**Hand-over note: walking assist for a rental firm**

The customer rents mobility aids to clinics and private homes. They want a wearable hip-and-knee walking assist for the right leg, for people who drag that leg a little. It has no motor and no battery; the wearer's own stride pays for the help. They expect 200 a year.

**Help.** With the thigh 25° back and the timing at its normal setting, it pushes the leg forward with 1.5 to 3 N m. It doesn't push when the wearer sits. Strength is set by hand. A therapist can shift the moment when help begins.

**Freedom.** Hip 20° back and 95° forward, 35° out and 15° in; knee to 105°.

**Fit.** Hip to knee 360 to 430 mm, waist up to 1,000 mm, calf 350 to 390 mm round. The hold on the lower leg shifts by 80 mm. The firm stocks 38 mm webbing and buckles for it, and we must use them.

**Size.** Under 1 kg, and no more than 60 mm out from the body at the hip, so that wearers get through doors and into armchairs.

**Hard use.** Renters stumble, knock into things and don't read instructions. It must take:
- 10 N m into the hip's end stop
- 8 N m sideways on the leg
- a 100 N knock on the hip unit from a door frame
- two million strides in three years, with sweat, lint and showers

Between renters, one person refits it in ten minutes with hand tools, and the belts come off for washing. ISO 22523 applies, above all for skin contact and trapped fingers.

**Money.** Works cost no more than €1,100. We are a small machine shop with a sewing table. All tooling together may cost €5,000, which rules out mould tools, and two fitters do all the assembly.

# The design

## What the stride asks

The push is small, but it comes two million times and must vanish in flexion. The accidents size the structure: 10 N m about the hip, and 8 N m sideways, which is 16 N at a calf cuff 493 mm below a sideways hinge. A 100 N knock 78 mm from the hip axis tilts the hip unit with another 8 N m.

## Choices weighed

| Choice | Option | At the brief's limits | Result |
|---|---|---|---|
| Push | Rubber cord, belt to thigh | 2 N m on a 40 mm lever is 50 N, dragging the belt down each stride | out |
| | Torsion spring with a dog | preloaded to 1.2 N m, it meets the dog with a knock each stride | out |
| | Cam and compression spring | the cam blends the push in, and is round in flexion | chosen |
| Leg bars | Solid 28 × 10 mm aluminium | 480 mm weigh 363 g; the whole passes 1.2 kg | out |
| | Extruded channel, same outline | 75 mm² of metal, 97 g | chosen |
| Sideways | Flexing hip plate alone | would have to bend through 35° | out |
| | Free hinge below the hip | the leg bends the plate only past the hinge's stops | chosen |
| Hip plate | Aluminium of equal mass, 2.2 mm | 8 N m / 45 mm³ = 177 MPa; peaks at the fillets bend it for good | out |
| | Polycarbonate, 5 mm | 8 N m / 233 mm³ = 34 MPa; peaks of up to 80 MPa come near its strength of about 90 | out |
| | Aluminium, 5 mm | the same 34 MPa and the same peaks, but it yields only at about 240 MPa | chosen |

## Paying in and getting back at the hip

The cam stands still on the belt side, and the hip case swings round it with the thigh. A roller climbs 5 mm in 25° of extension, a mean lever of 5 mm / 0.436 rad = 11.5 mm. It then rounds off into a dwell at 6 mm.

The spring has 2.2 mm wire, 12.4 mm outside diameter and 12.5 active coils, which gives 18 N/mm. Fitted 6 mm short of its free length, it starts at 108 N and reaches 198 N at 25°: 198 N × 11.5 mm = 2.3 N m. After friction I expect 2.1 N m back. A hand knob shifts the spring's seat by 1.5 mm each way, for about 1.8 or 2.4 N m.

The spring occupies 25 to 70 mm from the hip axis, more than a 75 mm disc can hide, so it lies in a slanting tube on the disc's face. The roller runs 10 mm inside the tube's axis. The plunger is therefore guided at both ends, 60 mm apart: 243 N × 10 / 60 = 40 N on each guide.

The carrier runs on two flanged 15 × 24 × 5 bearings, 11.5 mm apart. A tilt of 8 N m puts 700 N on each, against a static rating of 1,250 N.

A stumble meets a sleeved 6 mm pin at 22 mm radius: 455 N over 6 × 9 mm is 8 MPa on the polyurethane. Four M4 screws in arc slots set the timing by 12° each way. By friction they hold 4 × 2.5 kN × 19 mm × 0.15 = 28 N m.

## Letting the leg swing sideways

A 5 mm pin, 44 mm below the hip axis, lets the thigh swing 40° out and 20° in. Outward, a rubber buffer lands 12.5 mm from the pin, so 8 N m is 640 N. The ear behind it sees about 90 MPa. Inward, two buffers share the load on a lever of only 4.5 mm: 890 N each, or 18 MPa on the rubber.

## One section, many wearers

Thigh bar and shank link are cut from one extrusion, so the tooling money buys a single die. A flat slide in the thigh bar has seven holes 15 mm apart, and one screw locks it. At the longest setting 42 mm of it is still inside. A second screw runs in a groove and keeps the slide from dropping out while it is set.

The knee is a free hinge: an 8 mm steel pin in a bronze bush between acetal washers, with a cushioned extension stop. It gives the wearer's knee no support. The calf sits in two springy hoops, and a hook-and-loop strap closes the upper one.

## Pieces and processes at 200 a year

| Pieces | Material | Process | What it asks of the shape |
|---|---|---|---|
| Hip base, carrier, cover, mount hub, spring tube, bracket, slide, knee and cuff blocks, shank head, end cap | 6061-T6 | milled; round ones turned first | inside corners mostly 2.2 to 3.2 mm radius |
| Thigh bar, shank link | 6063-T6 | extruded, sawn, jig drilled | one constant section |
| Cam, roller pin; roller | O1; 100Cr6 | machined, hardened, ground | grinding stock on the roller, its pin and the cam's hub |
| Plunger, hinge and stop pins | stainless 303 | turned | |
| Preload stem, knee bush | phosphor bronze | turned | |
| Bushes, shoe; washers, liners | acetal | machined; laser cut | |
| Hoops; belt bands | acetal; PP | bent hot round a form | constant thickness, no mould |
| Hip plate | 6061-T6 | milled from sheet | recess floor measured from the outer face |
| Hanger, clamps | 5052-H32 | laser cut | flat |
| Spring | spring steel | coiled, ground, peened | |
| Belts, straps, pads | webbing, padded cloth | cut, sewn | |

Bearings, needle cage, buckle, ladder locks, tee nuts, tapes and screws are bought. There are no cables or hoses.

## Building it and turning it round

The fitter builds the hip outward from its base: stop pin, carrier on its bearings, cam, tube with its follower, spring, plug, knob and cover. The thigh is pinned on. The lower leg is built on the knee block, gets its slide and is pushed into the bar. Hip plate and belts come last.

Between renters, one screw frees the thigh length and two free the cuff. Two M5 screws release the belts. Timing is slower, because its screws lie behind the hip pad to keep metal off the wearer.

## Check against the brief

Four changes called for below are still missing from the model that follows: finger guards, stronger swing buffers, a calf lining and protection from water hold up its release.

- **Push of 1.5 to 3 N m:** met at normal timing, 1.8 to 2.4 N m by estimate. With the timing turned fully one way, the roller stands on the dwell at 25° back and pushes only once the thigh comes forward. Fully the other way, the weak setting drops below 1.5 N m.
- **No push when sitting:** met; the cam is round there.
- **Strength by hand, timing by therapist:** met.
- **Freedom:** met; hip 25° back and 110° forward at every timing, 40° out, 20° in, knee 120°.
- **Hip to knee:** met, 355 to 445 mm.
- **Waist:** met; the belt measures about 860 mm inside as set, and 1,000 mm takes some 70 mm from each tail, which has over 200 mm.
- **Calf:** to be tested; the tapes should overlap by at least 36 mm.
- **Lower-leg hold:** met, 100 mm in steps of 20.
- **38 mm webbing:** met for both belts, the pull straps and the buckle. A hip belt 44 mm wide at the side would need other stock, so it is 38 mm wide, and each end that rises behind the waist belt is an upright length of the same webbing, butted on and sewn through the hip pad. Missed for the two 20 mm straps; whether 20 mm webbing may be bought for them is a question for the firm.
- **Mass:** to be weighed; about 960 g as drawn, which leaves 40 g for the finger sleeves and the other changes.
- **Stand-out:** to be measured with the finger sleeve on; 54.5 mm from the cushion's skin side to the tube's crown leaves 5.5 mm for it.
- **10 N m stumble:** met by calculation at the timing screws, which hold 28 N m, and at the stop pin: 455 N × 5 mm / 21 mm³ = 108 MPa, and it yields at about 190. Whether the sleeve takes its 8 MPa isn't shown until its grade of polyurethane is fixed; how well the belts hold on the wearer is to be tested.
- **8 N m sideways and 100 N knock:** missed at the swing buffers, otherwise to be tested. Peaks at the plate's fillet and lower screw hole may reach 65 to 80 MPa. Against polycarbonate's bending strength of about 90, that is too thin a margin where a break could trip the wearer. The plate is therefore 5 mm of 6061-T6 aluminium, which yields only at about 240 MPa and weighs 35 cm³ × 1.5 g/cm³ = 53 g more. The inward buffers are the weak spot: their 18 MPa, like the 13 MPa on the outward one, is more than small rubber pads should carry. All three need more area, a longer lever or a tougher material.
- **Two million strides:** to be tested. Set strong, the spring works between 440 and 790 MPa, which calls for a peened spring.
- **Sweat, lint, showers:** missed as drawn, and to be tested once protected. The cam is greased and covered but not sealed, the bearings are only shielded, and cam, roller and spring are of steel that rusts. Seals and a rust-proof steel or coating have to be chosen first.
- **Ten-minute refit:** to be tested; the belts do come off.
- **ISO 22523:** missed at the gaps of the sideways hinge, which can shut on a fingertip with 640 N outward and up to 1,780 N inward. Padded sleeves from the sewing table, with the hand knob left outside, must keep fingers out of this hinge and the knee's stops. Their cut and fastening have to be worked out for a swing of 40° out and 20° in and a knee bent to 120°, within 5.5 mm of stand-out and, with the other changes, 40 g. Whether they then keep fingers out, wear well and leave the joints free is to be tested, as is the rest of the standard. Skin contact isn't shown either: the hoops' aluminium clamps and steel screw heads face the calf bare. They need a lining, and all that touches skin needs proof that it doesn't irritate.
- **€1,100 and €5,000:** not costed; parts, tooling and the fitters' hours have to be added up before release. The shared extrusion, the hot-bent hoops and bands and the bought belt hardware serve them.

design.py (build123d, millimetres) builds the pieces and their assembly, and ends with product, the parts list, where each made piece names the folder of its shop programs. Its other words: bodies: what moves as one, the first standing still; joins: how the copies of a body hold; joints: a tree, each at 0 in the pose drawn; after: joints that move first; holds_by: the pair that keeps a setting, or hand, or load; stops: copies that meet at the end of a range; followers: pushed along until they touch; springs: their two ends; order: each copy with the way it comes from, and how far; show: about six seconds of the product at work; stands: false if it is held, hung or bolted down; mounted: what a wall, door or bench holds; comes_out: pulls right out; yearly: how many are made in a year; spec: the ratings, loads, sizes and flows of such a product. Part 1 of 3:

FILE: design.py
"""Unpowered walking assist for the right leg.

Two belts carry a hanger. At its foot a cam stands still, and the hip case swings round it with the thigh.
In extension the cam pushes a roller and plunger against the spring in the slanting tube; the spring then
throws the thigh bar forward, and the knee hinge and shank link pass that on to the calf cuff.

Leg pieces are drawn with X forward, Y up and Z outward, away from the wearer.
Pieces in the spring tube have Z along the tube, counted from the hip axis.
Belts and hoops are drawn in plan, with Z up.
"""
import math

from build123d import *


HIP_POSE, HIP_EXTENSION, HIP_FLEXION = 5, 25, 110  # the range that is free at every assist angle
KNEE_POSE, KNEE_FLEXION = 24.5, 120
RELIEF_OUT, RELIEF_IN, RELIEF_GIVE = 40, 20, 2  # the free swing each way, and what the outward buffer gives under 8 N m
RELIEF_DROP, RELIEF_Z = 44, 7
THIGH_LENGTH = 370

# Fits and threads
PRESS, PIN_PRESS, RUN, SLIP = 0.04, 0.025, 0.04, 0.1  # on the diameter; the second is for ground pins in reamed holes
SECTION_PLAY = 0.3  # for all that fits in or round the extruded section
LEAD_IN = 0.3
INSIDE_R, SMALL_R, TIGHT_R = 3.2, 2.7, 2.2  # inside corners
PITCH = {3: 0.5, 4: 0.7, 5: 0.8, 8: 1, 14: 1}
CLEARANCE = {3: 3.4, 4: 4.5, 5: 5.5}
SINK_D = {3: 6.72, 4: 8.96}  # ISO 10642 heads
M4_WASHER_D, M4_WASHER_BORE, M4_WASHER_T = 9, 4.3, 0.8  # ISO 7089
DOG_SCREW_L, DOG_D, DOG_L = 8, 3.5, 2.5  # ISO 4028 M5
DRILL_POINT = 140

# Hip base, its spindle and the stop
BASE_D, BASE_T, BASE_GAP, BASE_PILOT_D, BASE_PILOT_L = 56, 6, 0.5, 31, 1.5
BASE_BACK = -BASE_GAP - BASE_T
BASE_RIM, BASE_RING_D, BASE_RIB_W, BASE_POCKET_DEPTH, SPINDLE_BORE, SPINDLE_BORE_TO = 1.5, 34, 9, 3.5, 9, 3
MOUNT_R, MOUNT_ANGLES, MOUNT_SWING = 19, (0, 90, 210, 270), 12  # four M4 that fit one way only; metal on metal at 2.5 kN each, they hold 28 N m
STOP_EXTENSION, STOP_FLEXION = HIP_EXTENSION + MOUNT_SWING, HIP_FLEXION + MOUNT_SWING  # the stop turns with the base
SHAFT_D, COLLAR_D = 15, 17.5  # h6 seat and shoulder for two flanged F6802 bearings
SQUARE, SQUARE_R, SQUARE_KEY_R, SQUARE_TOP = 11, 2.2, 5, 15.5  # one corner is rounder, so that the cam fits one way only
CAM_TAP = 8
BEARING_D, BEARING_W, BEARING_FLANGE_D, BEARING_FLANGE_T, INNER_RING_D = 24, 5, 26, 1.1, 17.9  # F6802
BEARING_SEAT = BEARING_D - 0.02  # N7
BEARING_Z, BEARING_SPAN = -4, 11.5  # 8 N m of tilt put 700 N on each, against a static rating of 1250 N
BEARING_TOP = BEARING_Z + BEARING_SPAN + BEARING_W
STOP_R, STOP_ANGLE, STOP_PIN_D, STOP_HEAD_D, STOP_HEAD_T = 22, 150, 6, 8, 1.2
SLEEVE_D, SLEEVE_BORE, SLEEVE_TOP, STOP_SLOT_W = 10, 5.8, 9, 10.8  # a stumble of 10 N m presses the sleeve with 8 MPa
STOP_RIB_W, STOP_RIB_R, STOP_RIB_ANGLE = 6, 27, 15.5  # the ribs that meet the sleeve stand so far beyond its middle

# Cam and follower, greased: 5 mm of rise in 25 degrees, rounding off into a dwell at 6 mm.
# At 25 degrees the stride pays 2.1, 2.5 or 2.8 N m and gets back 1.8, 2.1 or 2.4, as the knob is set
CAM_R, CAM_RISE, CAM_LIFT, CAM_FLAT, CAM_FLAT_ANGLES = 14, 5, 6, 9.5, (115, 180)
CAM_Z, CAM_T, CAM_ROOT_R, CAM_NOSE_R, CAM_SOCKET_TOP, CAM_FILLET = 13.5, 5, 8, 2.5, 15.8, 0.5
CAM_TOP = CAM_Z + CAM_T
ROLLER_D, ROLLER_Z, ROLLER_EDGE, NEEDLE_BORE, NEEDLE_D, NEEDLE_W = 10, 12, 0.2, 4, 7, 7  # on a K 4 x 7 x 7 needle cage
PIN_D, PIN_COLLAR_D, PIN_TOP, PIN_PEG_D, PIN_PEG_L, PIN_SLIP = 5, 8, 30, 3, 4.5, 0.01
FOLLOWER = CAM_R + ROLLER_D / 2
SHOE_L, SHOE_T, SHOE_R, SHOE_SWIVEL = 9, 5, 2.5, 1.4  # the swivel is what its play in the slot allows
SHOE_TOP, PIN_COLLAR_Z = ROLLER_Z - SLIP, ROLLER_Z + NEEDLE_W + SLIP
SLOT_W, SLOT_AT, SLOT_L, SLOT_FLOOR = 11, FOLLOWER + CAM_LIFT / 2, SHOE_L + CAM_LIFT + 1, SHOE_TOP - SHOE_T - 2 * SLIP

# Hip case
DISC_D, DISC_FLAT_D, DISC_RIM, DISC_H, DISC_WALL, DISC_BEVEL = 75, 42, 9, 21, 1.5, 1
CARRIER_D, CARRIER_T, HUB_D = 72, 3, 28
HUB_BACK, HUB_TOP = BEARING_Z + BEARING_FLANGE_T, BEARING_TOP - BEARING_FLANGE_T - SLIP  # a little short, so that the cam screw never loads the balls
COVER_RING_D, COVER_GAP, LIP_END = 55, 0.2, 26
COVER_POCKET_D, COVER_POCKET_TOP, COVER_BOSS_D = 71, 8.5, 7
COVER_TRIM_D, COVER_TRIM_X = 8, -2  # the ring ends in a land where the window runs into it
COVER_SCREW_R, COVER_SCREW_ANGLES, COVER_TAP = 31.5, (20, 110, 200), 6
CHIN_FROM, CHIN_TO, CHIN_TOP, CHIN_BEVEL = 28, 36.5, 15.5, 0.8
FRONT_LUG_FRONT, FRONT_LUG_TO, FRONT_LUG_R, FRONT_LUG_TIP_R = 30, 58, 10, 1.5
REAR_LUG_T, REAR_LUG_TO, REAR_LUG_TOP = 6, 49, 11.2
LUG_GROOVE_W, LUG_GROOVE_FLOOR = 3.5, 8.5  # the bracket's top edge dips into it as the leg swings out

# Spring tube
TUBE_D, TUBE_ANGLE, TUBE_Z = 17, 23, 26
BOSS_FROM, TUBE_TO, TUBE_END = 2, 78.5, 93
FOOT_FROM, FOOT_TO, NOSE_Z = 22, 36, 19
BOSS_SCREW_AT, BOSS_SCREW_SPAN, BOSS_SCREW_SEAT, BOSS_SCREW_BORE, BOSS_TAP = 33, 9, 5, 6, 6.5
BUSH_D, BUSH_FROM, BUSH_FLANGE_D, BUSH_FLANGE_T = 8, 4.5, 11, 1
SPRING_BORE, SPRING_BORE_FROM = 13, 13
ROD_D, ROD_FROM, ROD_TO, PLUNGER_D, PLUNGER_L, PLUNGER_FLAT = 5, 5, 73, 10, 9, 3.5  # the rod is guided at both ends
SPIGOT_M, SPIGOT_L, RELIEF_W, SOCKET_L = 14, 5.5, 1.5, 7  # M14 x 1; three full turns bear 10 kN
SEAT_T, SEAT_PILOT_D, SEAT_PILOT_L = 1.5, 7.6, 3  # the spring's seats on plunger and stem
# 18 N/mm, 108 N to 216 N, ends ground. Set strong it works between 440 and 790 MPa, and stays 5.6 mm clear of its solid 31.9
SPRING_WIRE, SPRING_D, SPRING_COILS, SPRING_FITTED, SPRING_FREE = 2.2, 12.4, 12.5, 45, 51
PLUNGER_FROM, PLUNGER_TO = FOLLOWER - PLUNGER_L / 2, FOLLOWER + PLUNGER_L / 2
SPRING_FROM = PLUNGER_TO + SEAT_T
SPRING_TO = SPRING_FROM + SPRING_FITTED
STEM_M, STEM_END_D, STEM_FLAT, STEM_TO, STEM_BORE_L, STEM_VENT_D, KNOB_TRAVEL = 8, 6, 2.5, 90, 14.5, 2, 1.5  # M8 x 1
PLUG_FLANGE_T, PLUG_HEAD_D, PLUG_HEAD_L, PLUG_FLATS = 1, 15, 4, 13
COIN_SLOT_W, COIN_SLOT_DEPTH, KNOB_SCREW_L = 2.5, 2, 5  # the knob
STEM_FROM, PLUG_FROM, PLUG_HEAD_FROM = SPRING_TO - SEAT_PILOT_L, TUBE_TO - SPIGOT_L, TUBE_TO + PLUG_FLANGE_T
PLUG_TO, KNOB_FROM = PLUG_HEAD_FROM + PLUG_HEAD_L, PLUG_HEAD_FROM + KNOB_TRAVEL
KNOB_CEILING = PLUG_TO + KNOB_TRAVEL + 2 * SLIP
KNOB_SCREW_AT = (KNOB_CEILING + STEM_TO) / 2

# Thigh bracket and relief hinge
BRACKET_W, BRACKET_T, BRACKET_FACE, BRACKET_TO, BRACKET_TAPER, BRACKET_TIP_W, BEVEL = 36, 17, 15, 82, 10, 32, 1
BRACKET_BACK = BRACKET_FACE - BRACKET_T
RELIEF_PIN_D, RELIEF_HEAD_D, RELIEF_HEAD_T, RELIEF_HEAD_X, RELIEF_COUNTERBORE = 5, 7.5, 1.5, 24, 8
RELIEF_BUSH_D, RELIEF_BUSH_L, RELIEF_FLANGE_D, RELIEF_FLANGE_T, LUG_GAP = 8, 12, 10, 1.1, 1.2  # the flanges stay 0.3 below the fork's corners
ECLIP_D, ECLIP_T, ECLIP_GROOVE = 4, 0.7, 0.75  # DIN 6799
KNUCKLE_REAR = -BRACKET_W / 2 + REAR_LUG_T + LUG_GAP
# Outward, a buffer on the bracket's ear lands under the front lug: 8 N m put 640 N on it. Inward, two on the knuckle land on the chin
RELIEF_BUFFER_L, RELIEF_BUFFER_W, RELIEF_BUFFER_T, OUT_BUFFER_AT, IN_BUFFER_AT = 10, 5, 1.5, 12.5, 4.5
EAR_T, EAR_FRONT, EAR_FROM, EAR_TO, EAR_ROOT_TO, EAR_R = 4, 30, 7.5, 16, 24, 1.5
KNUCKLE_TOP, KNUCKLE_BEVEL = RELIEF_DROP - CHIN_TO - RELIEF_BUFFER_T, 4.2
NOTCH_TO, NOTCH_ROOF, NOTCH_ROOF_TOP = 52.5, 13.2, KNUCKLE_TOP - KNUCKLE_BEVEL + BEVEL  # room for the rear lug
SCOOP_D, SOCKET_FILLET = TUBE_D + 0.5, 2  # room for the spring tube at the end of the outward swing

# One extruded section for the thigh bar and the shank link
BAR_W, BAR_T, BAR_WALL, BAR_LIP, BAR_RIB_W, BAR_RIB_H, BAR_SLOT, BAR_R, BAR_Z = 28, 10, 1.2, 1.5, 12, 1, 18, 1.5, 1.5
BAR_FACE = BAR_Z + BAR_T
CHANNEL_W, CHANNEL_FLOOR, CHANNEL_ROOF = BAR_W - 2 * BAR_WALL, BAR_Z + BAR_LIP, BAR_FACE - BAR_RIB_H - BAR_WALL
HOLE_PITCH, HOLE_COUNT = 20, 7
BAR_FROM, BAR_FIRST_HOLE, LENGTH_SCREW_AT = 58, 73, 297
NUT_PLATE_L, NUT_PLATE_T = 12, 4
SLIDE_W, SLIDE_T, SLIDE_FROM, LENGTH_STEP, STEPS_IN, STEPS_OUT = 24, 6, 197, 15, 1, 5  # hip to knee 355 to 445
LINER_L, LINER_W, LINER_AT, LINER_X, LINER_KEY_D, LINER_KEY_IN, LINER_KEY_SPAN = 30, 5, 217, 10.5, 4, 1.4, 20
DOG_DEPTH, DOG_GROOVE_W, SLIDE_STOP_AT, SLIDE_OVERRUN = 1.3, 4, 215, 1  # a groove in the section's roof for the slide's dog-point screw
SLIDE_IN = STEPS_IN * LENGTH_STEP + SLIDE_OVERRUN / 2  # here the bar's end meets the knee block
SLIDE_LINE_X, SLIDE_LINE_DEPTH = (BAR_RIB_W + BAR_RIB_H) / 2, 0.4  # two V-grooves carry the lines of the bar's rib on down the slide
SLIDE_POCKET_X, SLIDE_POCKET_W, SLIDE_POCKET_FROM, SLIDE_POCKET_TO, SLIDE_POCKET_DEPTH = 7.2, 6.4, 42, 132, 4.8

# Knee
KNEE_W, KNEE_TOP, KNEE_SCREW_AT, KNEE_CHEEK_R, KNEE_BACK = 32, 40, 32, 20, BAR_Z - 3.5
BAR_TO = THIGH_LENGTH - KNEE_TOP - SLIDE_IN  # from the bar's end, the slide runs bare to the knee
KNEE_COVER_T, APRON_TIP_R = 3, 1
SLIDE_END, SLIDE_END_R = 24.5, 3
WASHER_D, WASHER_T = 20, 0.5
CHEEK_TOP, KNEE_FACE = BAR_Z - WASHER_T - SLIP, BAR_FACE + WASHER_T + SLIP
KNEE_PIN_D, KNEE_PIN_HEAD_D, KNEE_PIN_HEAD_T, KNEE_BUSH_D, KNEE_TAP = 8, 13, 1.2, 10, 8.5
NOSE_R, NOSE_ANGLE, HEAD_GAP, BUFFER_D, BUFFER_L, BUFFER_AT, BUFFER_PROUD = 18.5, 40, 0.5, 4, 10, 17.2, 0.7

# Shank link and cuff
LINK_FROM, LINK_FIRST_HOLE, LINK_TO, END_CAP_L, END_CAP_R = 26, 117, 250, 17, 7
TANG_L, CAP_TANG_L, TANG_RELIEF_R = 30, 8, 1.7
# Four screws, in notches of the link's lips, clamp the lips between the tang and a plate; their tips stay 1.3 below the roof
TANG_SCREW_X, TANG_SCREW_SPAN, TANG_SCREW_L, TANG_CLAMP_AT, TANG_CLAMP_L, TANG_CLAMP_T, TANG_CLAMP_R = 9.5, 16, 8, 16, 25, 1.5, 3
CAP_PIN_D, CAP_PIN_WALL, CAP_PIN_CHAMFER, CAP_PIN_AT = 2.5, 0.5, 0.4, 5  # an ISO 8752 spring pin through both walls of the link holds the end cap
CAP_POCKET_WALL, CAP_POCKET_DEPTH, CUFF_BLOCK_BORE = 2.5, 7.5, 11  # they lighten the foot of the link
TANG_WINDOW_W, TANG_WINDOW_L = 12, 20  # in the tang and its clamp
HEAD_POCKET_AT, HEAD_POCKET_W, HEAD_POCKET_L, HEAD_POCKET_DEPTH = 17.5, 21, 11, 8
CUFF_HOLE, FITTING_W, FITTING_L, FITTING_T = 2, 12, 36, 2.5
CUFF_AT = LINK_FIRST_HOLE + (CUFF_HOLE + 0.5) * HOLE_PITCH
CUFF_BLOCK_UP, CUFF_BLOCK_STEP, CUFF_BLOCK_DOWN, CUFF_BLOCK_BACK = 17, 14.5, 22.5, BAR_Z - 3
HOOP_W, HOOP_T, HOOP_TILT, HOOP_FLAT, HOOP_SCREW_SPAN = 10, 4, 10, 20, 11
UPPER_HOOP_R, LOWER_HOOP_R, HOOP_RISES = 56, 50, (11, -18)
HOOP_WRAP, HOOP_FLARE, HOOP_END, HOOP_TIP_R = 125, (-50, 12), 12, 3  # mouths of 95 and 85 mm with flared ends, for calves of 340 to 400 round
HOOP_CLAMP_W, HOOP_CLAMP_T, HOOP_CLAMP_R = 12, 2.5, 3
STUD_NECK_D, STUD_HEAD_D, STUD_HEAD_T = 5.5, 13, 2.5
CUFF_STRAP_CURL, CUFF_STRAP_LEAD, CUFF_STRAP_BEND_R, CUFF_TAIL_AT, CUFF_TAIL_TURN, CUFF_TAIL = 30, 8, 5, 20, 65, [30, (30, 60), 42]
# The cuff strap turns in the chafe and closes on itself. Hook tape covers the start of its run across the mouth, and loop tape all the rest, to its tip:
# they grip over 36 mm on a calf of 340 round, and over 70 mm from 360 to 400
CHAFE_REACH, TAPE_T, HOOK_TAPE_L, RETURN_ANGLE = 14, 1, 70, 9

# Hip plate and hanger; heights count from the hip axis
PLATE_R, PLATE_T, NECK_REAR, NECK_FRONT, PLATE_NECK_R = 38, 5, -35, 21, 12
NECK_TAPER_FROM, NECK_TAPER_TO, NECK_TO = 58, 71, 76  # its rear edge runs in to the hanger's behind the lower band
PLATE_BACK = BASE_BACK - PLATE_T
HANGER_T, HANGER_REAR, HANGER_FRONT, HANGER_FROM, HANGER_TO, HANGER_R = 1, -25, 34, 46, 130, 4
SIDE_PAD_T = PLATE_T + HANGER_T
HANGER_SLOT_AT, HANGER_SLOT_W, HANGER_SLOT_H = 104, 45, 15  # behind the upper band
WINDOW_FROM, WINDOW_TO, WINDOW_FOOT_W, WINDOW_W, WINDOW_R = 76, 112, 20, 47, 8  # in the plate, behind the hanger; it widens as the bending falls off
MOUNT_HUB_D, MOUNT_FLANGE_D, MOUNT_FLANGE_T, MOUNT_FLOOR_T, MOUNT_RECESS = 50, 58, 2, 1.8, 1.5
MOUNT_KEY_R, MOUNT_KEY_ANGLES = 5.5, (45, 150, 315)  # tongues of the plate in bays of the hub
MOUNT_FLANGE_Z, MOUNT_SEAT = PLATE_BACK + MOUNT_RECESS, BASE_BACK - MOUNT_FLOOR_T
RECESS_FLOOR = MOUNT_FLANGE_Z + SLIP  # sized from the plate's outer face, so that the hub seats on the hip base whatever the sheet's thickness
BAND_SCREWS = ((-18, 64), (3, 120))
TEE_NUT_D, TEE_NUT_L, TEE_NUT_FLANGE_D, TEE_NUT_FLANGE_T, TEE_NUT_HOLE = 6.4, 5, 17, 1, 6.6

# Belts. A run is a list of straights (a length) and bends (angle to the left, radius).
WEBBING_T, WEBBING_W, STRAP_W, STITCH_GAP = 1.5, 38, 20, 0.05
BAR_D = 3  # the bars of buckles and ladder locks
FOLD_R = BAR_D / 2 + SLIP + WEBBING_T / 2
CHAFE_R, TAPE_OUT = FOLD_R + TAPE_T, (WEBBING_T + TAPE_T) / 2  # the cuff strap turns with its tape inside
LOOP_ANGLE, LOOP_R, SEAM_L = 20, 6, 13
# The bends behind the hip add up to 90 degrees, and so do those ahead of it: the hip plate lies in the wearer's walking plane.
BACK_RUN, BACK_BEND, REAR_BEND = 20, (28, 200), (62, 45)
SIDE_REAR, SIDE_FRONT, SIDE_BEND, LOCK_RUN, FRONT_BEND = 26, 38, (22, 60), 62, (68, 40)
TO_HIP = [BACK_RUN, BACK_BEND, 2, REAR_BEND, SIDE_REAR]
TO_LOCK = [*TO_HIP, SIDE_FRONT, SIDE_BEND]
TO_FRONT = [*TO_LOCK, LOCK_RUN, FRONT_BEND]
HIP_BELT_FROM, HIP_BELT_TO, WAIST_Z = 42, 80, 111
LOCK_AT, LOCK_PITCH, BUCKLE_BAR = 32, 12, 26
LAP_FROM, LAP_OUT = 10, WEBBING_T + STITCH_GAP  # the waist belt's ends lie on the hip belt's
# The belt's end and the upright length on it, each as wide as the webbing
HIP_BELT_END = [(0, HIP_BELT_FROM), (LAP_FROM + WEBBING_W, HIP_BELT_FROM), (LAP_FROM + WEBBING_W, WAIST_Z + WEBBING_W / 2), (LAP_FROM, WAIST_Z + WEBBING_W / 2), (LAP_FROM, HIP_BELT_TO), (0, HIP_BELT_TO)]
BAND_T, BAND_W, BAND_REAR, BAND_FRONT, LOWER_BAND_Z, UPPER_BAND_Z = 2.5, 37, 36, 21, 60.5, 113
BAND_SLOT_AT, BAND_SLOT_Z, BAND_SLOT_W, BAND_SLOT_H = 11, 58.5, 9, 18
SIDE_PAD_FROM, SIDE_PAD_TO, SIDE_PAD_REAR = 44, 129, 38
SIDE_PAD_NOTCH = 12  # degrees of the rear bend that the pad leaves to the plate's neck
PAD_T, PAD_TOP, PAD_RELIEF_D = 2, 132, 18
CUSHION_T, CUSHION_FROM, CUSHION_R = 5, -28, 8
PAD_EDGE = [(-71, 28), (-22, -30), (48, -54), (118, -64), (150, -48), (160, -22)]
PAD_EDGE_R = 45
RIGHT_TAIL = dict(lead=29, swing=20, length=276)
LEFT_TAIL = dict(lead=88, swing=20, length=216)
SHORT_STRAP_AT, SHORT_STRAP_TOP, SHORT_STRAP_SEAM, SHORT_STRAP_DROP = 12, 86, 24, 22

ON_FACE = (Align.CENTER, Align.CENTER, Align.MIN)


def sin(angle):
    return math.sin(math.radians(angle))


def cos(angle):
    return math.cos(math.radians(angle))


def tan(angle):
    return math.tan(math.radians(angle))


def polar(radius, angle):
    return radius * cos(angle), radius * sin(angle)


def corners_near(sketch, *points):
    return [sketch.vertices().sort_by_distance((*point, 0))[0] for point in points]


def outline(points, plane=Plane.XY):
    with BuildSketch(plane) as sketch:
        with BuildLine():
            Polyline(*points, close=True)
        make_face()
    return sketch.sketch


def disc(radius, start):
    """A circle whose edge starts at that angle, away from the corners that get blended."""
    with BuildSketch() as sketch:
        with Locations(Rot(0, 0, start)):
            Circle(radius)
    return sketch.sketch


def half_section(*points):
    """The section of a turned piece, from (diameter, z) points."""
    return outline([(d / 2, z) for d, z in points], Plane.XZ)


def bush_section(outer, bore, z0, z1, lead=LEAD_IN):
    return half_section((bore + 2 * lead, z0), (outer - 2 * lead, z0), (outer, z0 + lead), (outer, z1 - lead), (outer - 2 * lead, z1),
                        (bore + 2 * lead, z1), (bore, z1 - lead), (bore, z0 + lead))


def drill_depth(size, depth):
    """How deep the full diameter of the tap drill goes under a blind thread."""
    return depth + 2 * PITCH[size]


def tapped_hole(size, depth):
    """A blind thread that runs down from z = 0, with the drilled hole and its point."""
    core, deep = size - PITCH[size], drill_depth(size, depth)
    with BuildPart() as hole:
        revolve(half_section((0, 0), (size, 0), (size, -depth), (core, -depth), (core, -deep), (0, -deep - core / 2 / tan(DRILL_POINT / 2))), Axis.Z)
    return hole.part


def from_behind(points, z):
    """Places on the face at z, for holes and screws that enter from the wearer's side."""
    return [Pos(x, y, z) * Rot(0, 180, 0) for x, y in points]


# ---------------------------------------------------------------- hip base and cam

MOUNT_HOLES = [polar(MOUNT_R, angle) for angle in MOUNT_ANGLES]
STOP_PLACE = polar(STOP_R, STOP_ANGLE)
BASE_FLOOR, BASE_PILOT_END, SPINDLE_SHOULDER = BEARING_Z - BASE_GAP, BASE_BACK - BASE_PILOT_L, BEARING_TOP - SLIP


def keyed_square(play=0):
    with BuildSketch() as sketch:
        Rectangle(SQUARE - play, SQUARE - play)
        corners = sketch.vertices().sort_by_distance((-SQUARE, SQUARE, 0))
        fillet(corners[0], SQUARE_KEY_R + play)
        fillet(corners_near(sketch, *[tuple(corner)[:2] for corner in corners[1:]]), SQUARE_R + play)
    return sketch.sketch


def base_pockets():
    """Between the ribs that carry the mount screws and the stop pin."""
    with BuildSketch() as sketch:
        Circle(BASE_D / 2 - BASE_RIM)
        Circle(BASE_RING_D / 2, mode=Mode.SUBTRACT)
        for angle, width in [*[(angle, BASE_RIB_W) for angle in MOUNT_ANGLES], (STOP_ANGLE, 2 * STOP_PIN_D)]:
            Rectangle(BASE_D, width, rotation=angle, align=(Align.MIN, Align.CENTER), mode=Mode.SUBTRACT)
        fillet(sketch.vertices(), SMALL_R)
    return sketch.sketch


def base_blank():
    """The pilot for the mount hub, the disc with its recess for the carrier's hub, and the spindle."""
    pilot, front, recess = BASE_PILOT_D - RUN, -BASE_GAP, HUB_D + 2 * BASE_GAP
    with BuildPart() as blank:
        revolve(half_section((0, SPINDLE_BORE_TO), (SPINDLE_BORE, SPINDLE_BORE_TO), (SPINDLE_BORE, BASE_PILOT_END), (pilot - 2 * LEAD_IN, BASE_PILOT_END), (pilot, BASE_PILOT_END + LEAD_IN),
                             (pilot, BASE_BACK), (BASE_D - 1, BASE_BACK), (BASE_D, BASE_BACK + 0.5), (BASE_D, front - 0.5), (BASE_D - 1, front), (recess, front), (recess, BASE_FLOOR),
                             (COLLAR_D, BASE_FLOOR), (COLLAR_D, BEARING_Z), (SHAFT_D, BEARING_Z), (SHAFT_D, SPINDLE_SHOULDER - LEAD_IN), (SHAFT_D - 2 * LEAD_IN, SPINDLE_SHOULDER),
                             (0, SPINDLE_SHOULDER)), Axis.Z)
    return blank.part


def make_hip_base():
    with BuildPart() as base:
        add(base_blank())
        extrude(Pos(0, 0, SPINDLE_SHOULDER) * keyed_square(SLIP), SQUARE_TOP - SPINDLE_SHOULDER, dir=(0, 0, 1))
        chamfer(base.edges().group_by(Axis.Z)[-1], LEAD_IN)
        extrude(Pos(0, 0, -BASE_GAP) * base_pockets(), BASE_POCKET_DEPTH, dir=(0, 0, -1), mode=Mode.SUBTRACT)
        with Locations((0, 0, SQUARE_TOP)):
            add(tapped_hole(4, CAM_TAP), mode=Mode.SUBTRACT)
        with Locations(*MOUNT_HOLES):
            Hole(4 / 2)
        with Locations(STOP_PLACE):
            Hole(STOP_PIN_D / 2)
    return base.part


def make_bearing_spacer():
    """The cam screw clamps it between the inner rings."""
    with BuildPart() as spacer:
        revolve(bush_section(INNER_RING_D, SHAFT_D + SLIP, 0, BEARING_SPAN - BEARING_W), Axis.Z)
    return spacer.part


def cam_outline():
    """Round through all of flexion. From the upright thigh on, the roller's centre rises evenly, then dwells until past the stop. The side that it never reaches is cut away."""
    start, tip = TUBE_ANGLE - 90, CAM_R + CAM_LIFT
    rise = Edge.make_three_point_arc(*[polar(FOLLOWER + CAM_RISE * f, start - HIP_EXTENSION * f) for f in (0, 0.5, 1)])
    with BuildSketch() as sketch:
        Circle(tip)
        with Locations(rise.arc_center):
            add(disc(rise.radius - ROLLER_D / 2, 90), mode=Mode.INTERSECT)
        add(disc(CAM_R, 150))
        for angle in CAM_FLAT_ANGLES:
            with Locations(polar(CAM_FLAT + tip, angle)):
                Rectangle(2 * tip, 4 * tip, rotation=angle, mode=Mode.SUBTRACT)
        root = corners_near(sketch, polar(CAM_R, start))[0]
        fillet([v for v in sketch.vertices() if v.distance_to(root) > 0.01], CAM_NOSE_R)
        fillet(corners_near(sketch, polar(CAM_R, start)), CAM_ROOT_R)
    return sketch.sketch


def make_cam():
    with BuildPart() as cam:
        extrude(Pos(0, 0, CAM_Z) * cam_outline(), CAM_T, dir=(0, 0, 1))
        with BuildSketch(Plane.XY.offset(BEARING_TOP)):
            Circle(COLLAR_D / 2)
        extrude(amount=CAM_Z - BEARING_TOP)
        extrude(Pos(0, 0, BEARING_TOP) * keyed_square(), CAM_SOCKET_TOP - BEARING_TOP, dir=(0, 0, 1), mode=Mode.SUBTRACT)
        fillet([edge for edge in cam.edges() if round(edge.center().Z, 3) in (CAM_Z, CAM_SOCKET_TOP) and math.hypot(*tuple(edge @ 0)[:2]) < CAM_FLAT], CAM_FILLET)
        with Locations((0, 0, CAM_TOP)):
            CounterSinkHole(CLEARANCE[4] / 2, SINK_D[4] / 2, counter_sink_angle=90)
    return cam.part


def make_stop_pin():
    """Pressed in until its end is flush with the back of the base; its head keeps the sleeve on."""
    d, top = STOP_PIN_D + PIN_PRESS, SLEEVE_TOP + STOP_HEAD_T
    with BuildPart() as pin:
        revolve(half_section((0, BASE_BACK), (d - 2 * LEAD_IN, BASE_BACK), (d, BASE_BACK + LEAD_IN), (d, SLEEVE_TOP), (STOP_HEAD_D, SLEEVE_TOP), (STOP_HEAD_D, top), (0, top)), Axis.Z)
    return pin.part


def make_stop_sleeve():
    with BuildPart() as sleeve:
        Cylinder(SLEEVE_D / 2, BASE_GAP + SLEEVE_TOP, align=ON_FACE)
        Hole(SLEEVE_BORE / 2)
    return sleeve.part


# ---------------------------------------------------------------- hip case


def along_tube(across, out):
    """A place in the hip case, ahead of the tube's axis and out from the hip's."""
    return across * cos(TUBE_ANGLE) + out * sin(TUBE_ANGLE), across * sin(TUBE_ANGLE) - out * cos(TUBE_ANGLE)


def tube_strip(width, start, end):
    return outline([along_tube(-width / 2, start), along_tube(-width / 2, end), along_tube(width / 2, end), along_tube(width / 2, start)])


COVER_HOLES = [polar(COVER_SCREW_R, angle) for angle in COVER_SCREW_ANGLES]
BOSS_HOLES = [along_tube(side * BOSS_SCREW_SPAN / 2, BOSS_SCREW_AT) for side in (-1, 1)]
CHIN_ROOT = along_tube(-TUBE_D / 2, (CHIN_FROM - TUBE_D / 2 * sin(TUBE_ANGLE)) / cos(TUBE_ANGLE))
FRONT_LUG_X = BRACKET_W / 2 + LUG_GAP
EAR_FACE = BRACKET_BACK + EAR_T


def swung(up, out, angle):
    """Where a place on the bracket, up and out from the relief pin, stands once it has swung outward by that angle."""
    return up * cos(angle) + out * sin(angle), out * cos(angle) - up * sin(angle)


def fork_outline():
    """The saddle under the tube, the chin, and the two lugs of the relief hinge."""
    rear, inner = -BRACKET_W / 2, -BRACKET_W / 2 + REAR_LUG_T
    shoulder = along_tube(TUBE_D / 2, (FRONT_LUG_FRONT - TUBE_D / 2 * cos(TUBE_ANGLE)) / sin(TUBE_ANGLE))
    tips = [(FRONT_LUG_X, -FRONT_LUG_TO), (FRONT_LUG_FRONT, -FRONT_LUG_TO)]
    with BuildSketch() as sketch:
        add(outline([along_tube(-TUBE_D / 2, 0), CHIN_ROOT, (rear, -CHIN_FROM), (rear, -REAR_LUG_TO), (inner, -REAR_LUG_TO), (inner, -CHIN_TO),
                     (FRONT_LUG_X, -CHIN_TO), *tips, shoulder, along_tube(TUBE_D / 2, 0)]))
        fillet(corners_near(sketch, CHIN_ROOT, (rear, -CHIN_FROM)), INSIDE_R)
        fillet(corners_near(sketch, (inner, -CHIN_TO), (FRONT_LUG_X, -CHIN_TO)), TIGHT_R)
        fillet(corners_near(sketch, shoulder), FRONT_LUG_R)
        fillet(corners_near(sketch, *tips), FRONT_LUG_TIP_R)
    return sketch.sketch


def ear_room():
    """Behind the front lug, seen along the relief pin. Its slanting roof is the stop for the outward buffer."""
    roof, far = EAR_FACE + RELIEF_BUFFER_T - RELIEF_Z, 2 * (FRONT_LUG_TO - RELIEF_DROP)
    with BuildSketch() as sketch:
        add(outline([swung(0, roof, RELIEF_OUT), swung(-far, roof, RELIEF_OUT), (-far, -far), (0, -far), (0, roof)]))
        add(disc(RELIEF_Z, 0), mode=Mode.SUBTRACT)
        fillet(corners_near(sketch, swung(-math.sqrt(RELIEF_Z ** 2 - roof ** 2), roof, RELIEF_OUT)), SMALL_R)
    return Plane.YZ.offset(FRONT_LUG_X - LUG_GAP) * Pos(-RELIEF_DROP, RELIEF_Z) * sketch.sketch


def lug_groove():
    with BuildSketch() as sketch:
        with Locations((0, -CHIN_TO)):
            Rectangle(BRACKET_W, LUG_GROOVE_W, align=(Align.MAX, Align.MAX))
    return sketch.sketch


def carrier_outline(diameter):
    """The fork, blended into a disc about the hip axis."""
    with BuildSketch() as sketch:
        add(fork_outline())
        add(disc(diameter / 2, 90))
        fillet([v for v in sketch.vertices() if abs(Vector(v).length - diameter / 2) < 0.01 and v.Y < 0 and v.X > -HUB_D / 2], INSIDE_R)
    return sketch.sketch


def saddle_outline():
    """Hub and fork, with a rib at each end of the stop's slot."""
    with BuildSketch() as sketch:
        add(carrier_outline(HUB_D))
        angles = (STOP_ANGLE - STOP_FLEXION - STOP_RIB_ANGLE, STOP_ANGLE + STOP_EXTENSION + STOP_RIB_ANGLE)
        with BuildSketch():
            for angle in angles:
                Rectangle(DISC_D, STOP_RIB_W, rotation=angle, align=(Align.MIN, Align.CENTER))
            add(disc(STOP_RIB_R, 90), mode=Mode.INTERSECT)
        spread = math.degrees(math.asin(STOP_RIB_W / HUB_D))
        fillet(corners_near(sketch, *[polar(HUB_D / 2, angle + side * spread) for angle in angles for side in (-1, 1)]), INSIDE_R)
    return sketch.sketch


def fork_pads():
    """What stands higher than the saddle: the chin beside the boss, and the shoulder that takes the spring's thrust."""
    with BuildSketch() as sketch:
        add(fork_outline())
        add(outline([(-DISC_D, -CHIN_FROM), (DISC_D, -CHIN_FROM), (DISC_D, -DISC_D), (0, -DISC_D), (0, -CHIN_TO), (-DISC_D, -CHIN_TO)]), mode=Mode.INTERSECT)
        add(tube_strip(TUBE_D + 2 * SLIP, 0, FOOT_TO), mode=Mode.SUBTRACT)
        add(outline([along_tube(-TUBE_D / 2 - SLIP, FOOT_TO - 1), along_tube(-TUBE_D / 2 - SLIP, RELIEF_DROP), (FRONT_LUG_X - TIGHT_R, -RELIEF_DROP), (FRONT_LUG_X - TIGHT_R, -CHIN_FROM)]), mode=Mode.SUBTRACT)
    return sketch.sketch


def shoe_slot():
    with BuildSketch() as sketch:
        with Locations(along_tube(0, SLOT_AT)):
            RectangleRounded(SLOT_W, SLOT_L, SHOE_R - 0.3, rotation=TUBE_ANGLE)
    return sketch.sketch


def arc_slot(radius, start, end, width, pin):
    """A pin of that diameter meets its ends at the angles start and end."""
    play = math.degrees((width - pin) / 2 / radius)
    with BuildSketch() as sketch:
        SlotArc(Edge.make_three_point_arc(polar(radius, start + play), polar(radius, (start + end) / 2), polar(radius, end - play)), width)
    return sketch.sketch


def stop_slot():
    return arc_slot(STOP_R, STOP_ANGLE - STOP_FLEXION, STOP_ANGLE + STOP_EXTENSION, STOP_SLOT_W, SLEEVE_D)


def make_carrier():
    """The flanges of the two bearings hold its hub between them."""
    up = (0, 0, 1)
    with BuildPart() as carrier:
        extrude(carrier_outline(CARRIER_D - SLIP), CARRIER_T, dir=up)
        extrude(saddle_outline(), HUB_TOP, dir=up)
        extrude(fork_pads(), CHIN_TOP, dir=up)
        chamfer(carrier.edges().group_by(Axis.Z)[-1], CHIN_BEVEL)
        with Locations((0, -CHIN_TO, REAR_LUG_TOP)):
            Box(BRACKET_W, BRACKET_W, CHIN_TOP, align=(Align.MAX, Align.MAX, Align.MIN), mode=Mode.SUBTRACT)
        extrude(Pos(0, 0, LUG_GROOVE_FLOOR) * lug_groove(), CHIN_TOP, dir=up, mode=Mode.SUBTRACT)
        extrude(ear_room(), FRONT_LUG_FRONT, dir=(1, 0, 0), mode=Mode.SUBTRACT)
        extrude(disc(HUB_D / 2, 90), -HUB_BACK, dir=(0, 0, -1))
        revolve(half_section((0, HUB_BACK), (BEARING_SEAT + 2 * LEAD_IN, HUB_BACK), (BEARING_SEAT, HUB_BACK + LEAD_IN), (BEARING_SEAT, HUB_TOP - LEAD_IN), (BEARING_SEAT + 2 * LEAD_IN, HUB_TOP),
                             (0, HUB_TOP)), Axis.Z, mode=Mode.SUBTRACT)
        extrude(Pos(0, 0, SLOT_FLOOR) * shoe_slot(), HUB_TOP, dir=up, mode=Mode.SUBTRACT)
        extrude(stop_slot(), HUB_TOP, dir=up, mode=Mode.SUBTRACT)
        with Locations(*from_behind(COVER_HOLES, 0)):
            CounterSinkHole(CLEARANCE[3] / 2, SINK_D[3] / 2, counter_sink_angle=90)
        with Locations(*from_behind(BOSS_HOLES, 0)):
            CounterBoreHole(CLEARANCE[3] / 2, BOSS_SCREW_BORE / 2, BOSS_SCREW_SEAT)
        with Locations(Pos(RELIEF_HEAD_X, -RELIEF_DROP, RELIEF_Z) * Rot(0, 90, 0)):
            Cylinder(RELIEF_COUNTERBORE / 2, RELIEF_COUNTERBORE, align=ON_FACE, mode=Mode.SUBTRACT)
            Hole(RELIEF_PIN_D / 2)
    return carrier.part


def cover_window():
    """The opening that the spring tube's boss and the chin fill."""
    with BuildSketch() as sketch:
        add(fork_outline())
        add(outline([(-BRACKET_W / 2, -CHIN_TO), (FRONT_LUG_X, -CHIN_TO), (FRONT_LUG_X, -REAR_LUG_TO), (-BRACKET_W / 2, -REAR_LUG_TO)]))
        add(tube_strip(DISC_FLAT_D, -1, BOSS_FROM + TUBE_D / 2), mode=Mode.SUBTRACT)
        with Locations(along_tube(0, BOSS_FROM + TUBE_D / 2)):
            add(disc(TUBE_D / 2, TUBE_ANGLE))
        offset(amount=COVER_GAP)
    return sketch.sketch


def cover_pocket():
    """Lightens the rim, all but the three screw bosses."""
    with BuildSketch() as sketch:
        add(disc(COVER_POCKET_D / 2, -90))
        for angle in COVER_SCREW_ANGLES:
            with Locations(polar(COVER_SCREW_R + COVER_BOSS_D, angle)):
                SlotCenterToCenter(2 * COVER_BOSS_D, COVER_BOSS_D, rotation=angle, mode=Mode.SUBTRACT)
        fillet([v for v in sketch.vertices() if abs(Vector(v).length - COVER_POCKET_D / 2) < 0.01 and v.Y > -LIP_END], INSIDE_R)
    return sketch.sketch


def cover_trim():
    with BuildSketch() as sketch:
        with Locations((COVER_TRIM_X, -COVER_RING_D / 2)):
            Circle(COVER_TRIM_D / 2)
    return sketch.sketch


CONE_SLOPE = (DISC_H - DISC_RIM) / (DISC_D - DISC_FLAT_D)  # rise for each millimetre of diameter
INNER_CONE = DISC_H - DISC_WALL * math.hypot(1, 2 * CONE_SLOPE)
COVER_RING_TOP = INNER_CONE - (COVER_RING_D - DISC_FLAT_D) * CONE_SLOPE
COVER_TRIM_TOP = COVER_RING_TOP - COVER_GAP


def cover_shell():
    ceiling = DISC_H - DISC_WALL
    with BuildPart() as shell:
        revolve(half_section((0, DISC_H), (DISC_FLAT_D, DISC_H), (DISC_D - 2 * DISC_BEVEL, DISC_RIM + 2 * DISC_BEVEL * CONE_SLOPE), (DISC_D, DISC_RIM - DISC_BEVEL),
                             (DISC_D, LEAD_IN), (DISC_D - 2 * LEAD_IN, 0), (CARRIER_D + 2 * LEAD_IN, 0), (CARRIER_D, LEAD_IN), (CARRIER_D, CARRIER_T), (COVER_RING_D, CARRIER_T),
                             (COVER_RING_D, COVER_RING_TOP), (DISC_FLAT_D - (ceiling - INNER_CONE) / CONE_SLOPE, ceiling), (0, ceiling)), Axis.Z)
    return shell.part


def make_hip_cover():
    with BuildPart() as cover:
        add(cover_shell())
        extrude(cover_pocket(), COVER_POCKET_TOP, dir=(0, 0, 1), mode=Mode.SUBTRACT)
        extrude(cover_trim(), COVER_TRIM_TOP, dir=(0, 0, 1), mode=Mode.SUBTRACT)
        extrude(cover_window(), DISC_H, dir=(0, 0, 1), mode=Mode.SUBTRACT)
        with Locations((0, -LIP_END, 0)):
            Box(DISC_D, DISC_D, CARRIER_T, align=(Align.CENTER, Align.MAX, Align.MIN), mode=Mode.SUBTRACT)
        with Locations(*from_behind(COVER_HOLES, CARRIER_T)):
            add(tapped_hole(3, COVER_TAP), mode=Mode.SUBTRACT)
    return cover.part


# ---------------------------------------------------------------- spring tube and follower

UNDERSIDE = Plane(origin=(0, 0, 0), x_dir=(1, 0, 0), z_dir=(0, -1, 0))  # sketches under the tube: across, along


def roller_window():
    with BuildSketch(UNDERSIDE) as sketch:
        with Locations((0, SLOT_AT)):
            RectangleRounded(SLOT_W, ROLLER_D + CAM_LIFT + 1, INSIDE_R)
    return sketch.sketch


def make_spring_tube():
    """One piece with its domed boss, whose foot stands on the carrier."""
    r, foot, dome = TUBE_D / 2, TUBE_Z - HUB_TOP, BOSS_FROM + TUBE_D / 2
    with BuildPart() as tube:
        with BuildSketch(Plane.XY.offset(dome)) as section:
            with BuildLine():
                Polyline((r, 0), (r, -foot), (-r, -foot), (-r, 0))
                ThreePointArc((-r, 0), (0, r), (r, 0))
            make_face()
        extrude(amount=FOOT_TO - dome, dir=(0, 0, 1))
        with BuildSketch(Plane.XY.offset(dome)):
            add(section.sketch_local)
            split(bisect_by=Plane.YZ)
        revolve(axis=Axis((0, 0, dome), (0, 1, 0)), revolution_arc=180)
        extrude(Pos(0, 0, FOOT_TO) * disc(r, -90), TUBE_TO - FOOT_TO, dir=(0, 0, 1))
        with Locations((0, NOSE_Z - TUBE_Z, FOOT_FROM)):
            Box(2 * TUBE_D, foot, FOOT_FROM, align=(Align.CENTER, Align.MAX, Align.MAX), mode=Mode.SUBTRACT)
        extrude(roller_window(), foot, mode=Mode.SUBTRACT)
        revolve(half_section((0, BUSH_FROM), (BUSH_D, BUSH_FROM), (BUSH_D, SPRING_BORE_FROM), (SPRING_BORE, SPRING_BORE_FROM), (SPRING_BORE, TUBE_TO - SOCKET_L),
                             (SPIGOT_M, TUBE_TO - SOCKET_L), (SPIGOT_M, TUBE_TO), (0, TUBE_TO)), Axis.Z, mode=Mode.SUBTRACT)
        with Locations(UNDERSIDE.offset(foot)):
            with Locations(*[(side * BOSS_SCREW_SPAN / 2, BOSS_SCREW_AT) for side in (-1, 1)]):
                add(tapped_hole(3, BOSS_TAP), mode=Mode.SUBTRACT)
    return tube.part


BUSH_END, BUSH_TO = BUSH_FROM + 0.5, SPRING_BORE_FROM + BUSH_FLANGE_T


def make_guide_bush():
    """Round, so that it needs no clocking; it is levered out by its flange through the roller's window."""
    d, bore = BUSH_D + SLIP, ROD_D + SLIP
    with BuildPart() as bush:
        revolve(half_section((bore, BUSH_END), (d - 2 * LEAD_IN, BUSH_END), (d, BUSH_END + LEAD_IN), (d, SPRING_BORE_FROM), (BUSH_FLANGE_D, SPRING_BORE_FROM), (BUSH_FLANGE_D, BUSH_TO),
                             (bore + 2 * LEAD_IN, BUSH_TO), (bore, BUSH_TO - LEAD_IN)), Axis.Z)
    return bush.part


def make_plunger():
    """Its nose runs in the guide bush and its tail in the preload stem, 60 mm apart, so that the roller's offset presses each with only 40 N."""
    d, pilot = ROD_D - RUN, SPRING_FROM + SEAT_PILOT_L
    with BuildPart() as plunger:
        revolve(half_section((0, ROD_FROM), (d - 2 * LEAD_IN, ROD_FROM), (d, ROD_FROM + LEAD_IN), (d, PLUNGER_FROM), (PLUNGER_D, PLUNGER_FROM), (PLUNGER_D, PLUNGER_TO), (SPRING_D, PLUNGER_TO),
                             (SPRING_D, SPRING_FROM), (SEAT_PILOT_D, SPRING_FROM), (SEAT_PILOT_D, pilot), (d, pilot + SEAT_PILOT_L), (d, ROD_TO - 0.5), (d - 1, ROD_TO), (0, ROD_TO)), Axis.Z)
        with Locations(UNDERSIDE.offset(PLUNGER_FLAT)):
            with Locations((0, FOLLOWER)):
                Box(PLUNGER_D, PLUNGER_L, PLUNGER_D, align=ON_FACE, mode=Mode.SUBTRACT)
                Hole(PIN_D / 2)
    return plunger.part


def make_roller_pin():
    """A push fit in the plunger, shut in by the floor of the shoe's slot: with the tube off, it pulls out by hand."""
    peg, seat, collar, foot = PIN_PEG_D - RUN, PIN_D - PIN_SLIP, TUBE_Z - PLUNGER_FLAT, SHOE_TOP - PIN_PEG_L
    with BuildPart() as pin:
        revolve(half_section((0, foot), (peg - 2 * LEAD_IN, foot), (peg, foot + LEAD_IN), (peg, SHOE_TOP), (NEEDLE_BORE, SHOE_TOP), (NEEDLE_BORE, PIN_COLLAR_Z),
                             (PIN_COLLAR_D, PIN_COLLAR_Z), (PIN_COLLAR_D, collar), (seat, collar), (seat, PIN_TOP - LEAD_IN), (seat - 2 * LEAD_IN, PIN_TOP), (0, PIN_TOP)), Axis.Z)
    return pin.part


def make_roller():
    with BuildPart() as roller:
        revolve(bush_section(ROLLER_D, NEEDLE_D, 0, NEEDLE_W, ROLLER_EDGE), Axis.Z)
    return roller.part


def make_guide_shoe():
    """It swivels on the pin's peg, and so lies flat on the wall of its slot."""
    with BuildPart() as shoe:
        with BuildSketch():
            RectangleRounded(SLOT_W - SLIP, SHOE_L, SHOE_R)
        extrude(amount=SHOE_T)
        Hole(PIN_PEG_D / 2)
    return shoe.part


def thread_root(size):
    return size - 1.4 * PITCH[size]


def spigot(size, start, shoulder):
    """An outside thread from its chamfer, over its relief, to the foot of a shoulder."""
    root, way = thread_root(size), math.copysign(1, shoulder - start)
    relief = shoulder - way * RELIEF_W
    return [(root, start), (size, start + way * (size - root) / 2), (size, relief), (root, relief), (root, shoulder)]


def make_spring():
    with BuildPart() as spring:
        Cylinder(SPRING_D / 2, SPRING_FITTED, align=ON_FACE)
        Hole(SPRING_D / 2 - SPRING_WIRE)
    return spring.part


def make_tube_plug():
    """Shuts the spring in. With the knob off, a 13 mm spanner goes on its head from the end."""
    with BuildPart() as plug:
        revolve(half_section((STEM_M, PLUG_FROM), *spigot(SPIGOT_M, PLUG_FROM, TUBE_TO), (TUBE_D, TUBE_TO), (TUBE_D, PLUG_HEAD_FROM), (PLUG_HEAD_D, PLUG_HEAD_FROM),
                             (PLUG_HEAD_D, PLUG_TO - LEAD_IN), (PLUG_HEAD_D - 2 * LEAD_IN, PLUG_TO), (STEM_M, PLUG_TO)), Axis.Z)
        with Locations(*[(0, side * (PLUG_FLATS + TUBE_D) / 2, PLUG_HEAD_FROM) for side in (-1, 1)]):
            Box(TUBE_D, TUBE_D, PLUG_HEAD_L, align=ON_FACE, mode=Mode.SUBTRACT)
    return plug.part

def make_preload_stem():
    """Seats the spring and guides the plunger's tail in a vented bore. Its flange meets the plug at the weak setting."""
    end, floor = STEM_END_D - RUN, STEM_FROM + STEM_BORE_L
    with BuildPart() as stem:
        revolve(half_section((ROD_D + 2 * LEAD_IN, STEM_FROM), (SEAT_PILOT_D - 2 * LEAD_IN, STEM_FROM), (SEAT_PILOT_D, STEM_FROM + LEAD_IN), (SEAT_PILOT_D, SPRING_TO), (SPRING_D, SPRING_TO),
                             (SPRING_D, SPRING_TO + SEAT_T), *spigot(STEM_M, KNOB_CEILING - SLIP, SPRING_TO + SEAT_T)[::-1], (end, KNOB_CEILING - SLIP), (end, STEM_TO - LEAD_IN),
                             (end - 2 * LEAD_IN, STEM_TO), (STEM_VENT_D, STEM_TO), (STEM_VENT_D, floor), (ROD_D, floor), (ROD_D, STEM_FROM + LEAD_IN)), Axis.Z)
        with Locations((0, -STEM_FLAT, KNOB_CEILING)):
            Box(STEM_M, STEM_M, STEM_TO, align=(Align.CENTER, Align.MAX, Align.MIN), mode=Mode.SUBTRACT)
    return stem.part


def make_preload_knob():
    """Knurled for the fingers and slotted for a coin. Its skirt hides the plug's head, and meets the plug's flange at the strong setting."""
    skirt = PLUG_HEAD_D + 2 * SLIP
    with BuildPart() as knob:
        revolve(half_section((STEM_VENT_D, STEM_TO), (STEM_END_D, STEM_TO), (STEM_END_D, KNOB_CEILING), (skirt, KNOB_CEILING), (skirt, KNOB_FROM),
                             (TUBE_D, KNOB_FROM), (TUBE_D, TUBE_END - 0.5), (TUBE_D - 1, TUBE_END), (STEM_VENT_D, TUBE_END)), Axis.Z)
        with Locations((0, 0, TUBE_END - COIN_SLOT_DEPTH)):
            Box(2 * TUBE_D, COIN_SLOT_W, COIN_SLOT_DEPTH, align=ON_FACE, mode=Mode.SUBTRACT)
        with BuildSketch(UNDERSIDE):
            with Locations((0, KNOB_SCREW_AT)):
                Circle(3 / 2)
        extrude(amount=TUBE_D, mode=Mode.SUBTRACT)
    return knob.part


# ---------------------------------------------------------------- thigh


def bracket_outline():
    """About the relief pin. Its top steps down over the rear lug."""
    half, end = BRACKET_W / 2, RELIEF_DROP - BRACKET_TO
    step = (KNUCKLE_REAR - 2 * LUG_GAP, NOTCH_ROOF_TOP)
    with BuildSketch() as sketch:
        add(outline([(-half, NOTCH_ROOF_TOP), (-half, end + BRACKET_TAPER), (-BRACKET_TIP_W / 2, end), (BRACKET_TIP_W / 2, end), (half, end + BRACKET_TAPER), (half, KNUCKLE_TOP),
                     (step[0] + KNUCKLE_TOP - NOTCH_ROOF_TOP, KNUCKLE_TOP), step]))
        fillet(corners_near(sketch, step), INSIDE_R)
        fillet(corners_near(sketch, (half, KNUCKLE_TOP), (-half, NOTCH_ROOF_TOP)), EAR_R)
        fillet(corners_near(sketch, (-half, end + BRACKET_TAPER), (half, end + BRACKET_TAPER)), 2 * BRACKET_TAPER)
    return sketch.sketch


def eared_outline():
    """The bracket's back, with the ear that carries the outward buffer."""
    roots, tips = [(BRACKET_W / 2, -EAR_FROM), (BRACKET_W / 2, -EAR_ROOT_TO)], [(EAR_FRONT, -EAR_TO), (EAR_FRONT, -EAR_FROM)]
    with BuildSketch() as sketch:
        add(bracket_outline())
        add(outline(roots + tips))
        fillet(corners_near(sketch, *roots), INSIDE_R)
        fillet(corners_near(sketch, *tips), EAR_R)
    return sketch.sketch


def knuckle_waste():
    """Over the knuckle, seen along the relief pin: the bevel at the face, and at the back the flat for the inward buffers."""
    face, back = BRACKET_FACE - RELIEF_Z, BRACKET_BACK - RELIEF_Z
    points = [(KNUCKLE_TOP - KNUCKLE_BEVEL - 1, face + 1), (KNUCKLE_TOP, face - KNUCKLE_BEVEL), (KNUCKLE_TOP, -KNUCKLE_TOP * tan(RELIEF_IN / 2)), swung(KNUCKLE_TOP, back, RELIEF_IN)]
    return outline([*points, (2 * KNUCKLE_TOP, points[-1][1]), (2 * KNUCKLE_TOP, face + 1)], Plane.YZ.offset(BRACKET_W / 2) * Pos(0, RELIEF_Z))


def bar_socket():
    length = 2 * (BRACKET_TO - BAR_FROM + INSIDE_R)
    with BuildSketch() as sketch:
        with Locations((0, RELIEF_DROP - BRACKET_TO)):
            RectangleRounded(BAR_W + SECTION_PLAY, length, INSIDE_R)
    return sketch.sketch


def lug_notch():
    far, end = -BRACKET_W, RELIEF_DROP - NOTCH_TO
    with BuildSketch() as sketch:
        add(outline([(far, end), (KNUCKLE_REAR, end), (KNUCKLE_REAR, BRACKET_W), (far, BRACKET_W)]))
        fillet(corners_near(sketch, (KNUCKLE_REAR, end)), SMALL_R)
    return sketch.sketch


# The spring tube as the bracket sees it with the outward buffer squeezed; Z runs along it from the hip axis.
SCOOP = Pos(0, 0, RELIEF_Z) * Rot(RELIEF_OUT + RELIEF_GIVE, 0, 0) * Pos(0, RELIEF_DROP, TUBE_Z - RELIEF_Z) * Rot(0, 0, TUBE_ANGLE) * Rot(90, 0, 0)
OUT_BUFFER_PLACE = Pos(FRONT_LUG_X + RELIEF_BUFFER_L / 2, -OUT_BUFFER_AT, EAR_FACE)
IN_BUFFER_PLACES = [Pos((KNUCKLE_REAR + BRACKET_W / 2 + side * (RELIEF_BUFFER_L + LUG_GAP)) / 2, 0, RELIEF_Z) * Rot(-RELIEF_IN, 0, 0) * Pos(0, KNUCKLE_TOP, -IN_BUFFER_AT) * Rot(-90, 0, 0)
                    for side in (-1, 1)]


def make_thigh_bracket():
    up = (0, 0, 1)
    with BuildPart() as bracket:
        extrude(Pos(0, 0, BRACKET_BACK) * bracket_outline(), BRACKET_T, dir=up)
        chamfer(bracket.edges().group_by(Axis.Z)[-1], BEVEL)
        extrude(Pos(0, 0, BRACKET_BACK) * eared_outline(), EAR_T, dir=up)
        chamfer(bracket.edges().group_by(Axis.Z)[0], BEVEL / 2)
        extrude(knuckle_waste(), BRACKET_W, dir=(-1, 0, 0), mode=Mode.SUBTRACT)
        with BuildPart(mode=Mode.SUBTRACT) as socket:
            extrude(Pos(0, 0, BRACKET_BACK) * bar_socket(), BAR_FACE - BRACKET_BACK, dir=up)
            fillet(socket.edges().group_by(Axis.Z)[-1], SOCKET_FILLET)
        extrude(Pos(0, 0, BRACKET_BACK) * lug_notch(), NOTCH_ROOF - BRACKET_BACK, dir=up, mode=Mode.SUBTRACT)
        with Locations(SCOOP):
            Cylinder(SCOOP_D / 2, TUBE_END, align=ON_FACE, mode=Mode.SUBTRACT)
        with Locations((0, RELIEF_DROP - BAR_FIRST_HOLE)):
            Hole(CLEARANCE[4] / 2)
        with Locations(Pos(0, 0, RELIEF_Z) * Rot(0, 90, 0)):
            Hole(RELIEF_BUSH_D / 2)
    return bracket.part


def make_relief_buffer():
    """Rubber of 90 Shore A."""
    with BuildPart() as buffer:
        with BuildSketch():
            RectangleRounded(RELIEF_BUFFER_L, RELIEF_BUFFER_W, 0.5)
        extrude(amount=RELIEF_BUFFER_T)
    return buffer.part


def make_relief_bush():
    """The lugs keep it in by its flange."""
    d, bore = RELIEF_BUSH_D + PRESS, RELIEF_PIN_D + SLIP
    with BuildPart() as bush:
        revolve(half_section((bore, RELIEF_FLANGE_T), (bore, -RELIEF_BUSH_L), (d - 2 * LEAD_IN, -RELIEF_BUSH_L), (d, LEAD_IN - RELIEF_BUSH_L), (d, 0),
                             (RELIEF_FLANGE_D, 0), (RELIEF_FLANGE_D, RELIEF_FLANGE_T)), Axis.Z)
    return bush.part


RELIEF_GROOVE = -RELIEF_HEAD_X - BRACKET_W / 2 - 3 * SLIP
RELIEF_PIN_END = RELIEF_GROOVE - 2


def make_relief_pin():
    d = RELIEF_PIN_D - RUN
    with BuildPart() as pin:
        revolve(half_section((0, RELIEF_PIN_END), (d - 2 * LEAD_IN, RELIEF_PIN_END), (d, RELIEF_PIN_END + LEAD_IN), (d, RELIEF_GROOVE - ECLIP_GROOVE), (ECLIP_D, RELIEF_GROOVE - ECLIP_GROOVE),
                             (ECLIP_D, RELIEF_GROOVE), (d, RELIEF_GROOVE), (d, 0), (RELIEF_HEAD_D, 0), (RELIEF_HEAD_D, RELIEF_HEAD_T), (0, RELIEF_HEAD_T)), Axis.Z)
    return pin.part


def bar_section():
    side, rib, flank, inner = BAR_W / 2, BAR_RIB_W / 2, BAR_FACE - BAR_RIB_H, CHANNEL_W / 2
    half = [(rib, BAR_FACE), (rib + BAR_RIB_H, flank), (side, flank), (side, BAR_Z), (BAR_SLOT / 2, BAR_Z), (BAR_SLOT / 2, CHANNEL_FLOOR), (inner, CHANNEL_FLOOR), (inner, CHANNEL_ROOF)]
    with BuildSketch() as sketch:
        add(outline(half + [(-x, z) for x, z in reversed(half)]))
        fillet([v for v in sketch.vertices() if abs(v.X) > side - 0.01], BAR_R)
    return sketch.sketch


def drilled_bar(length, holes):
    with BuildPart() as bar:
        extrude(Plane.XZ * bar_section(), length, dir=(0, -1, 0))
        with Locations(*[(0, -at) for at in holes]):
            Hole(CLEARANCE[4] / 2)
    return bar.part


BAR_HOLES = [BAR_FIRST_HOLE - BAR_FROM + HOLE_PITCH * k for k in range(HOLE_COUNT)] + [LENGTH_SCREW_AT - BAR_FROM]
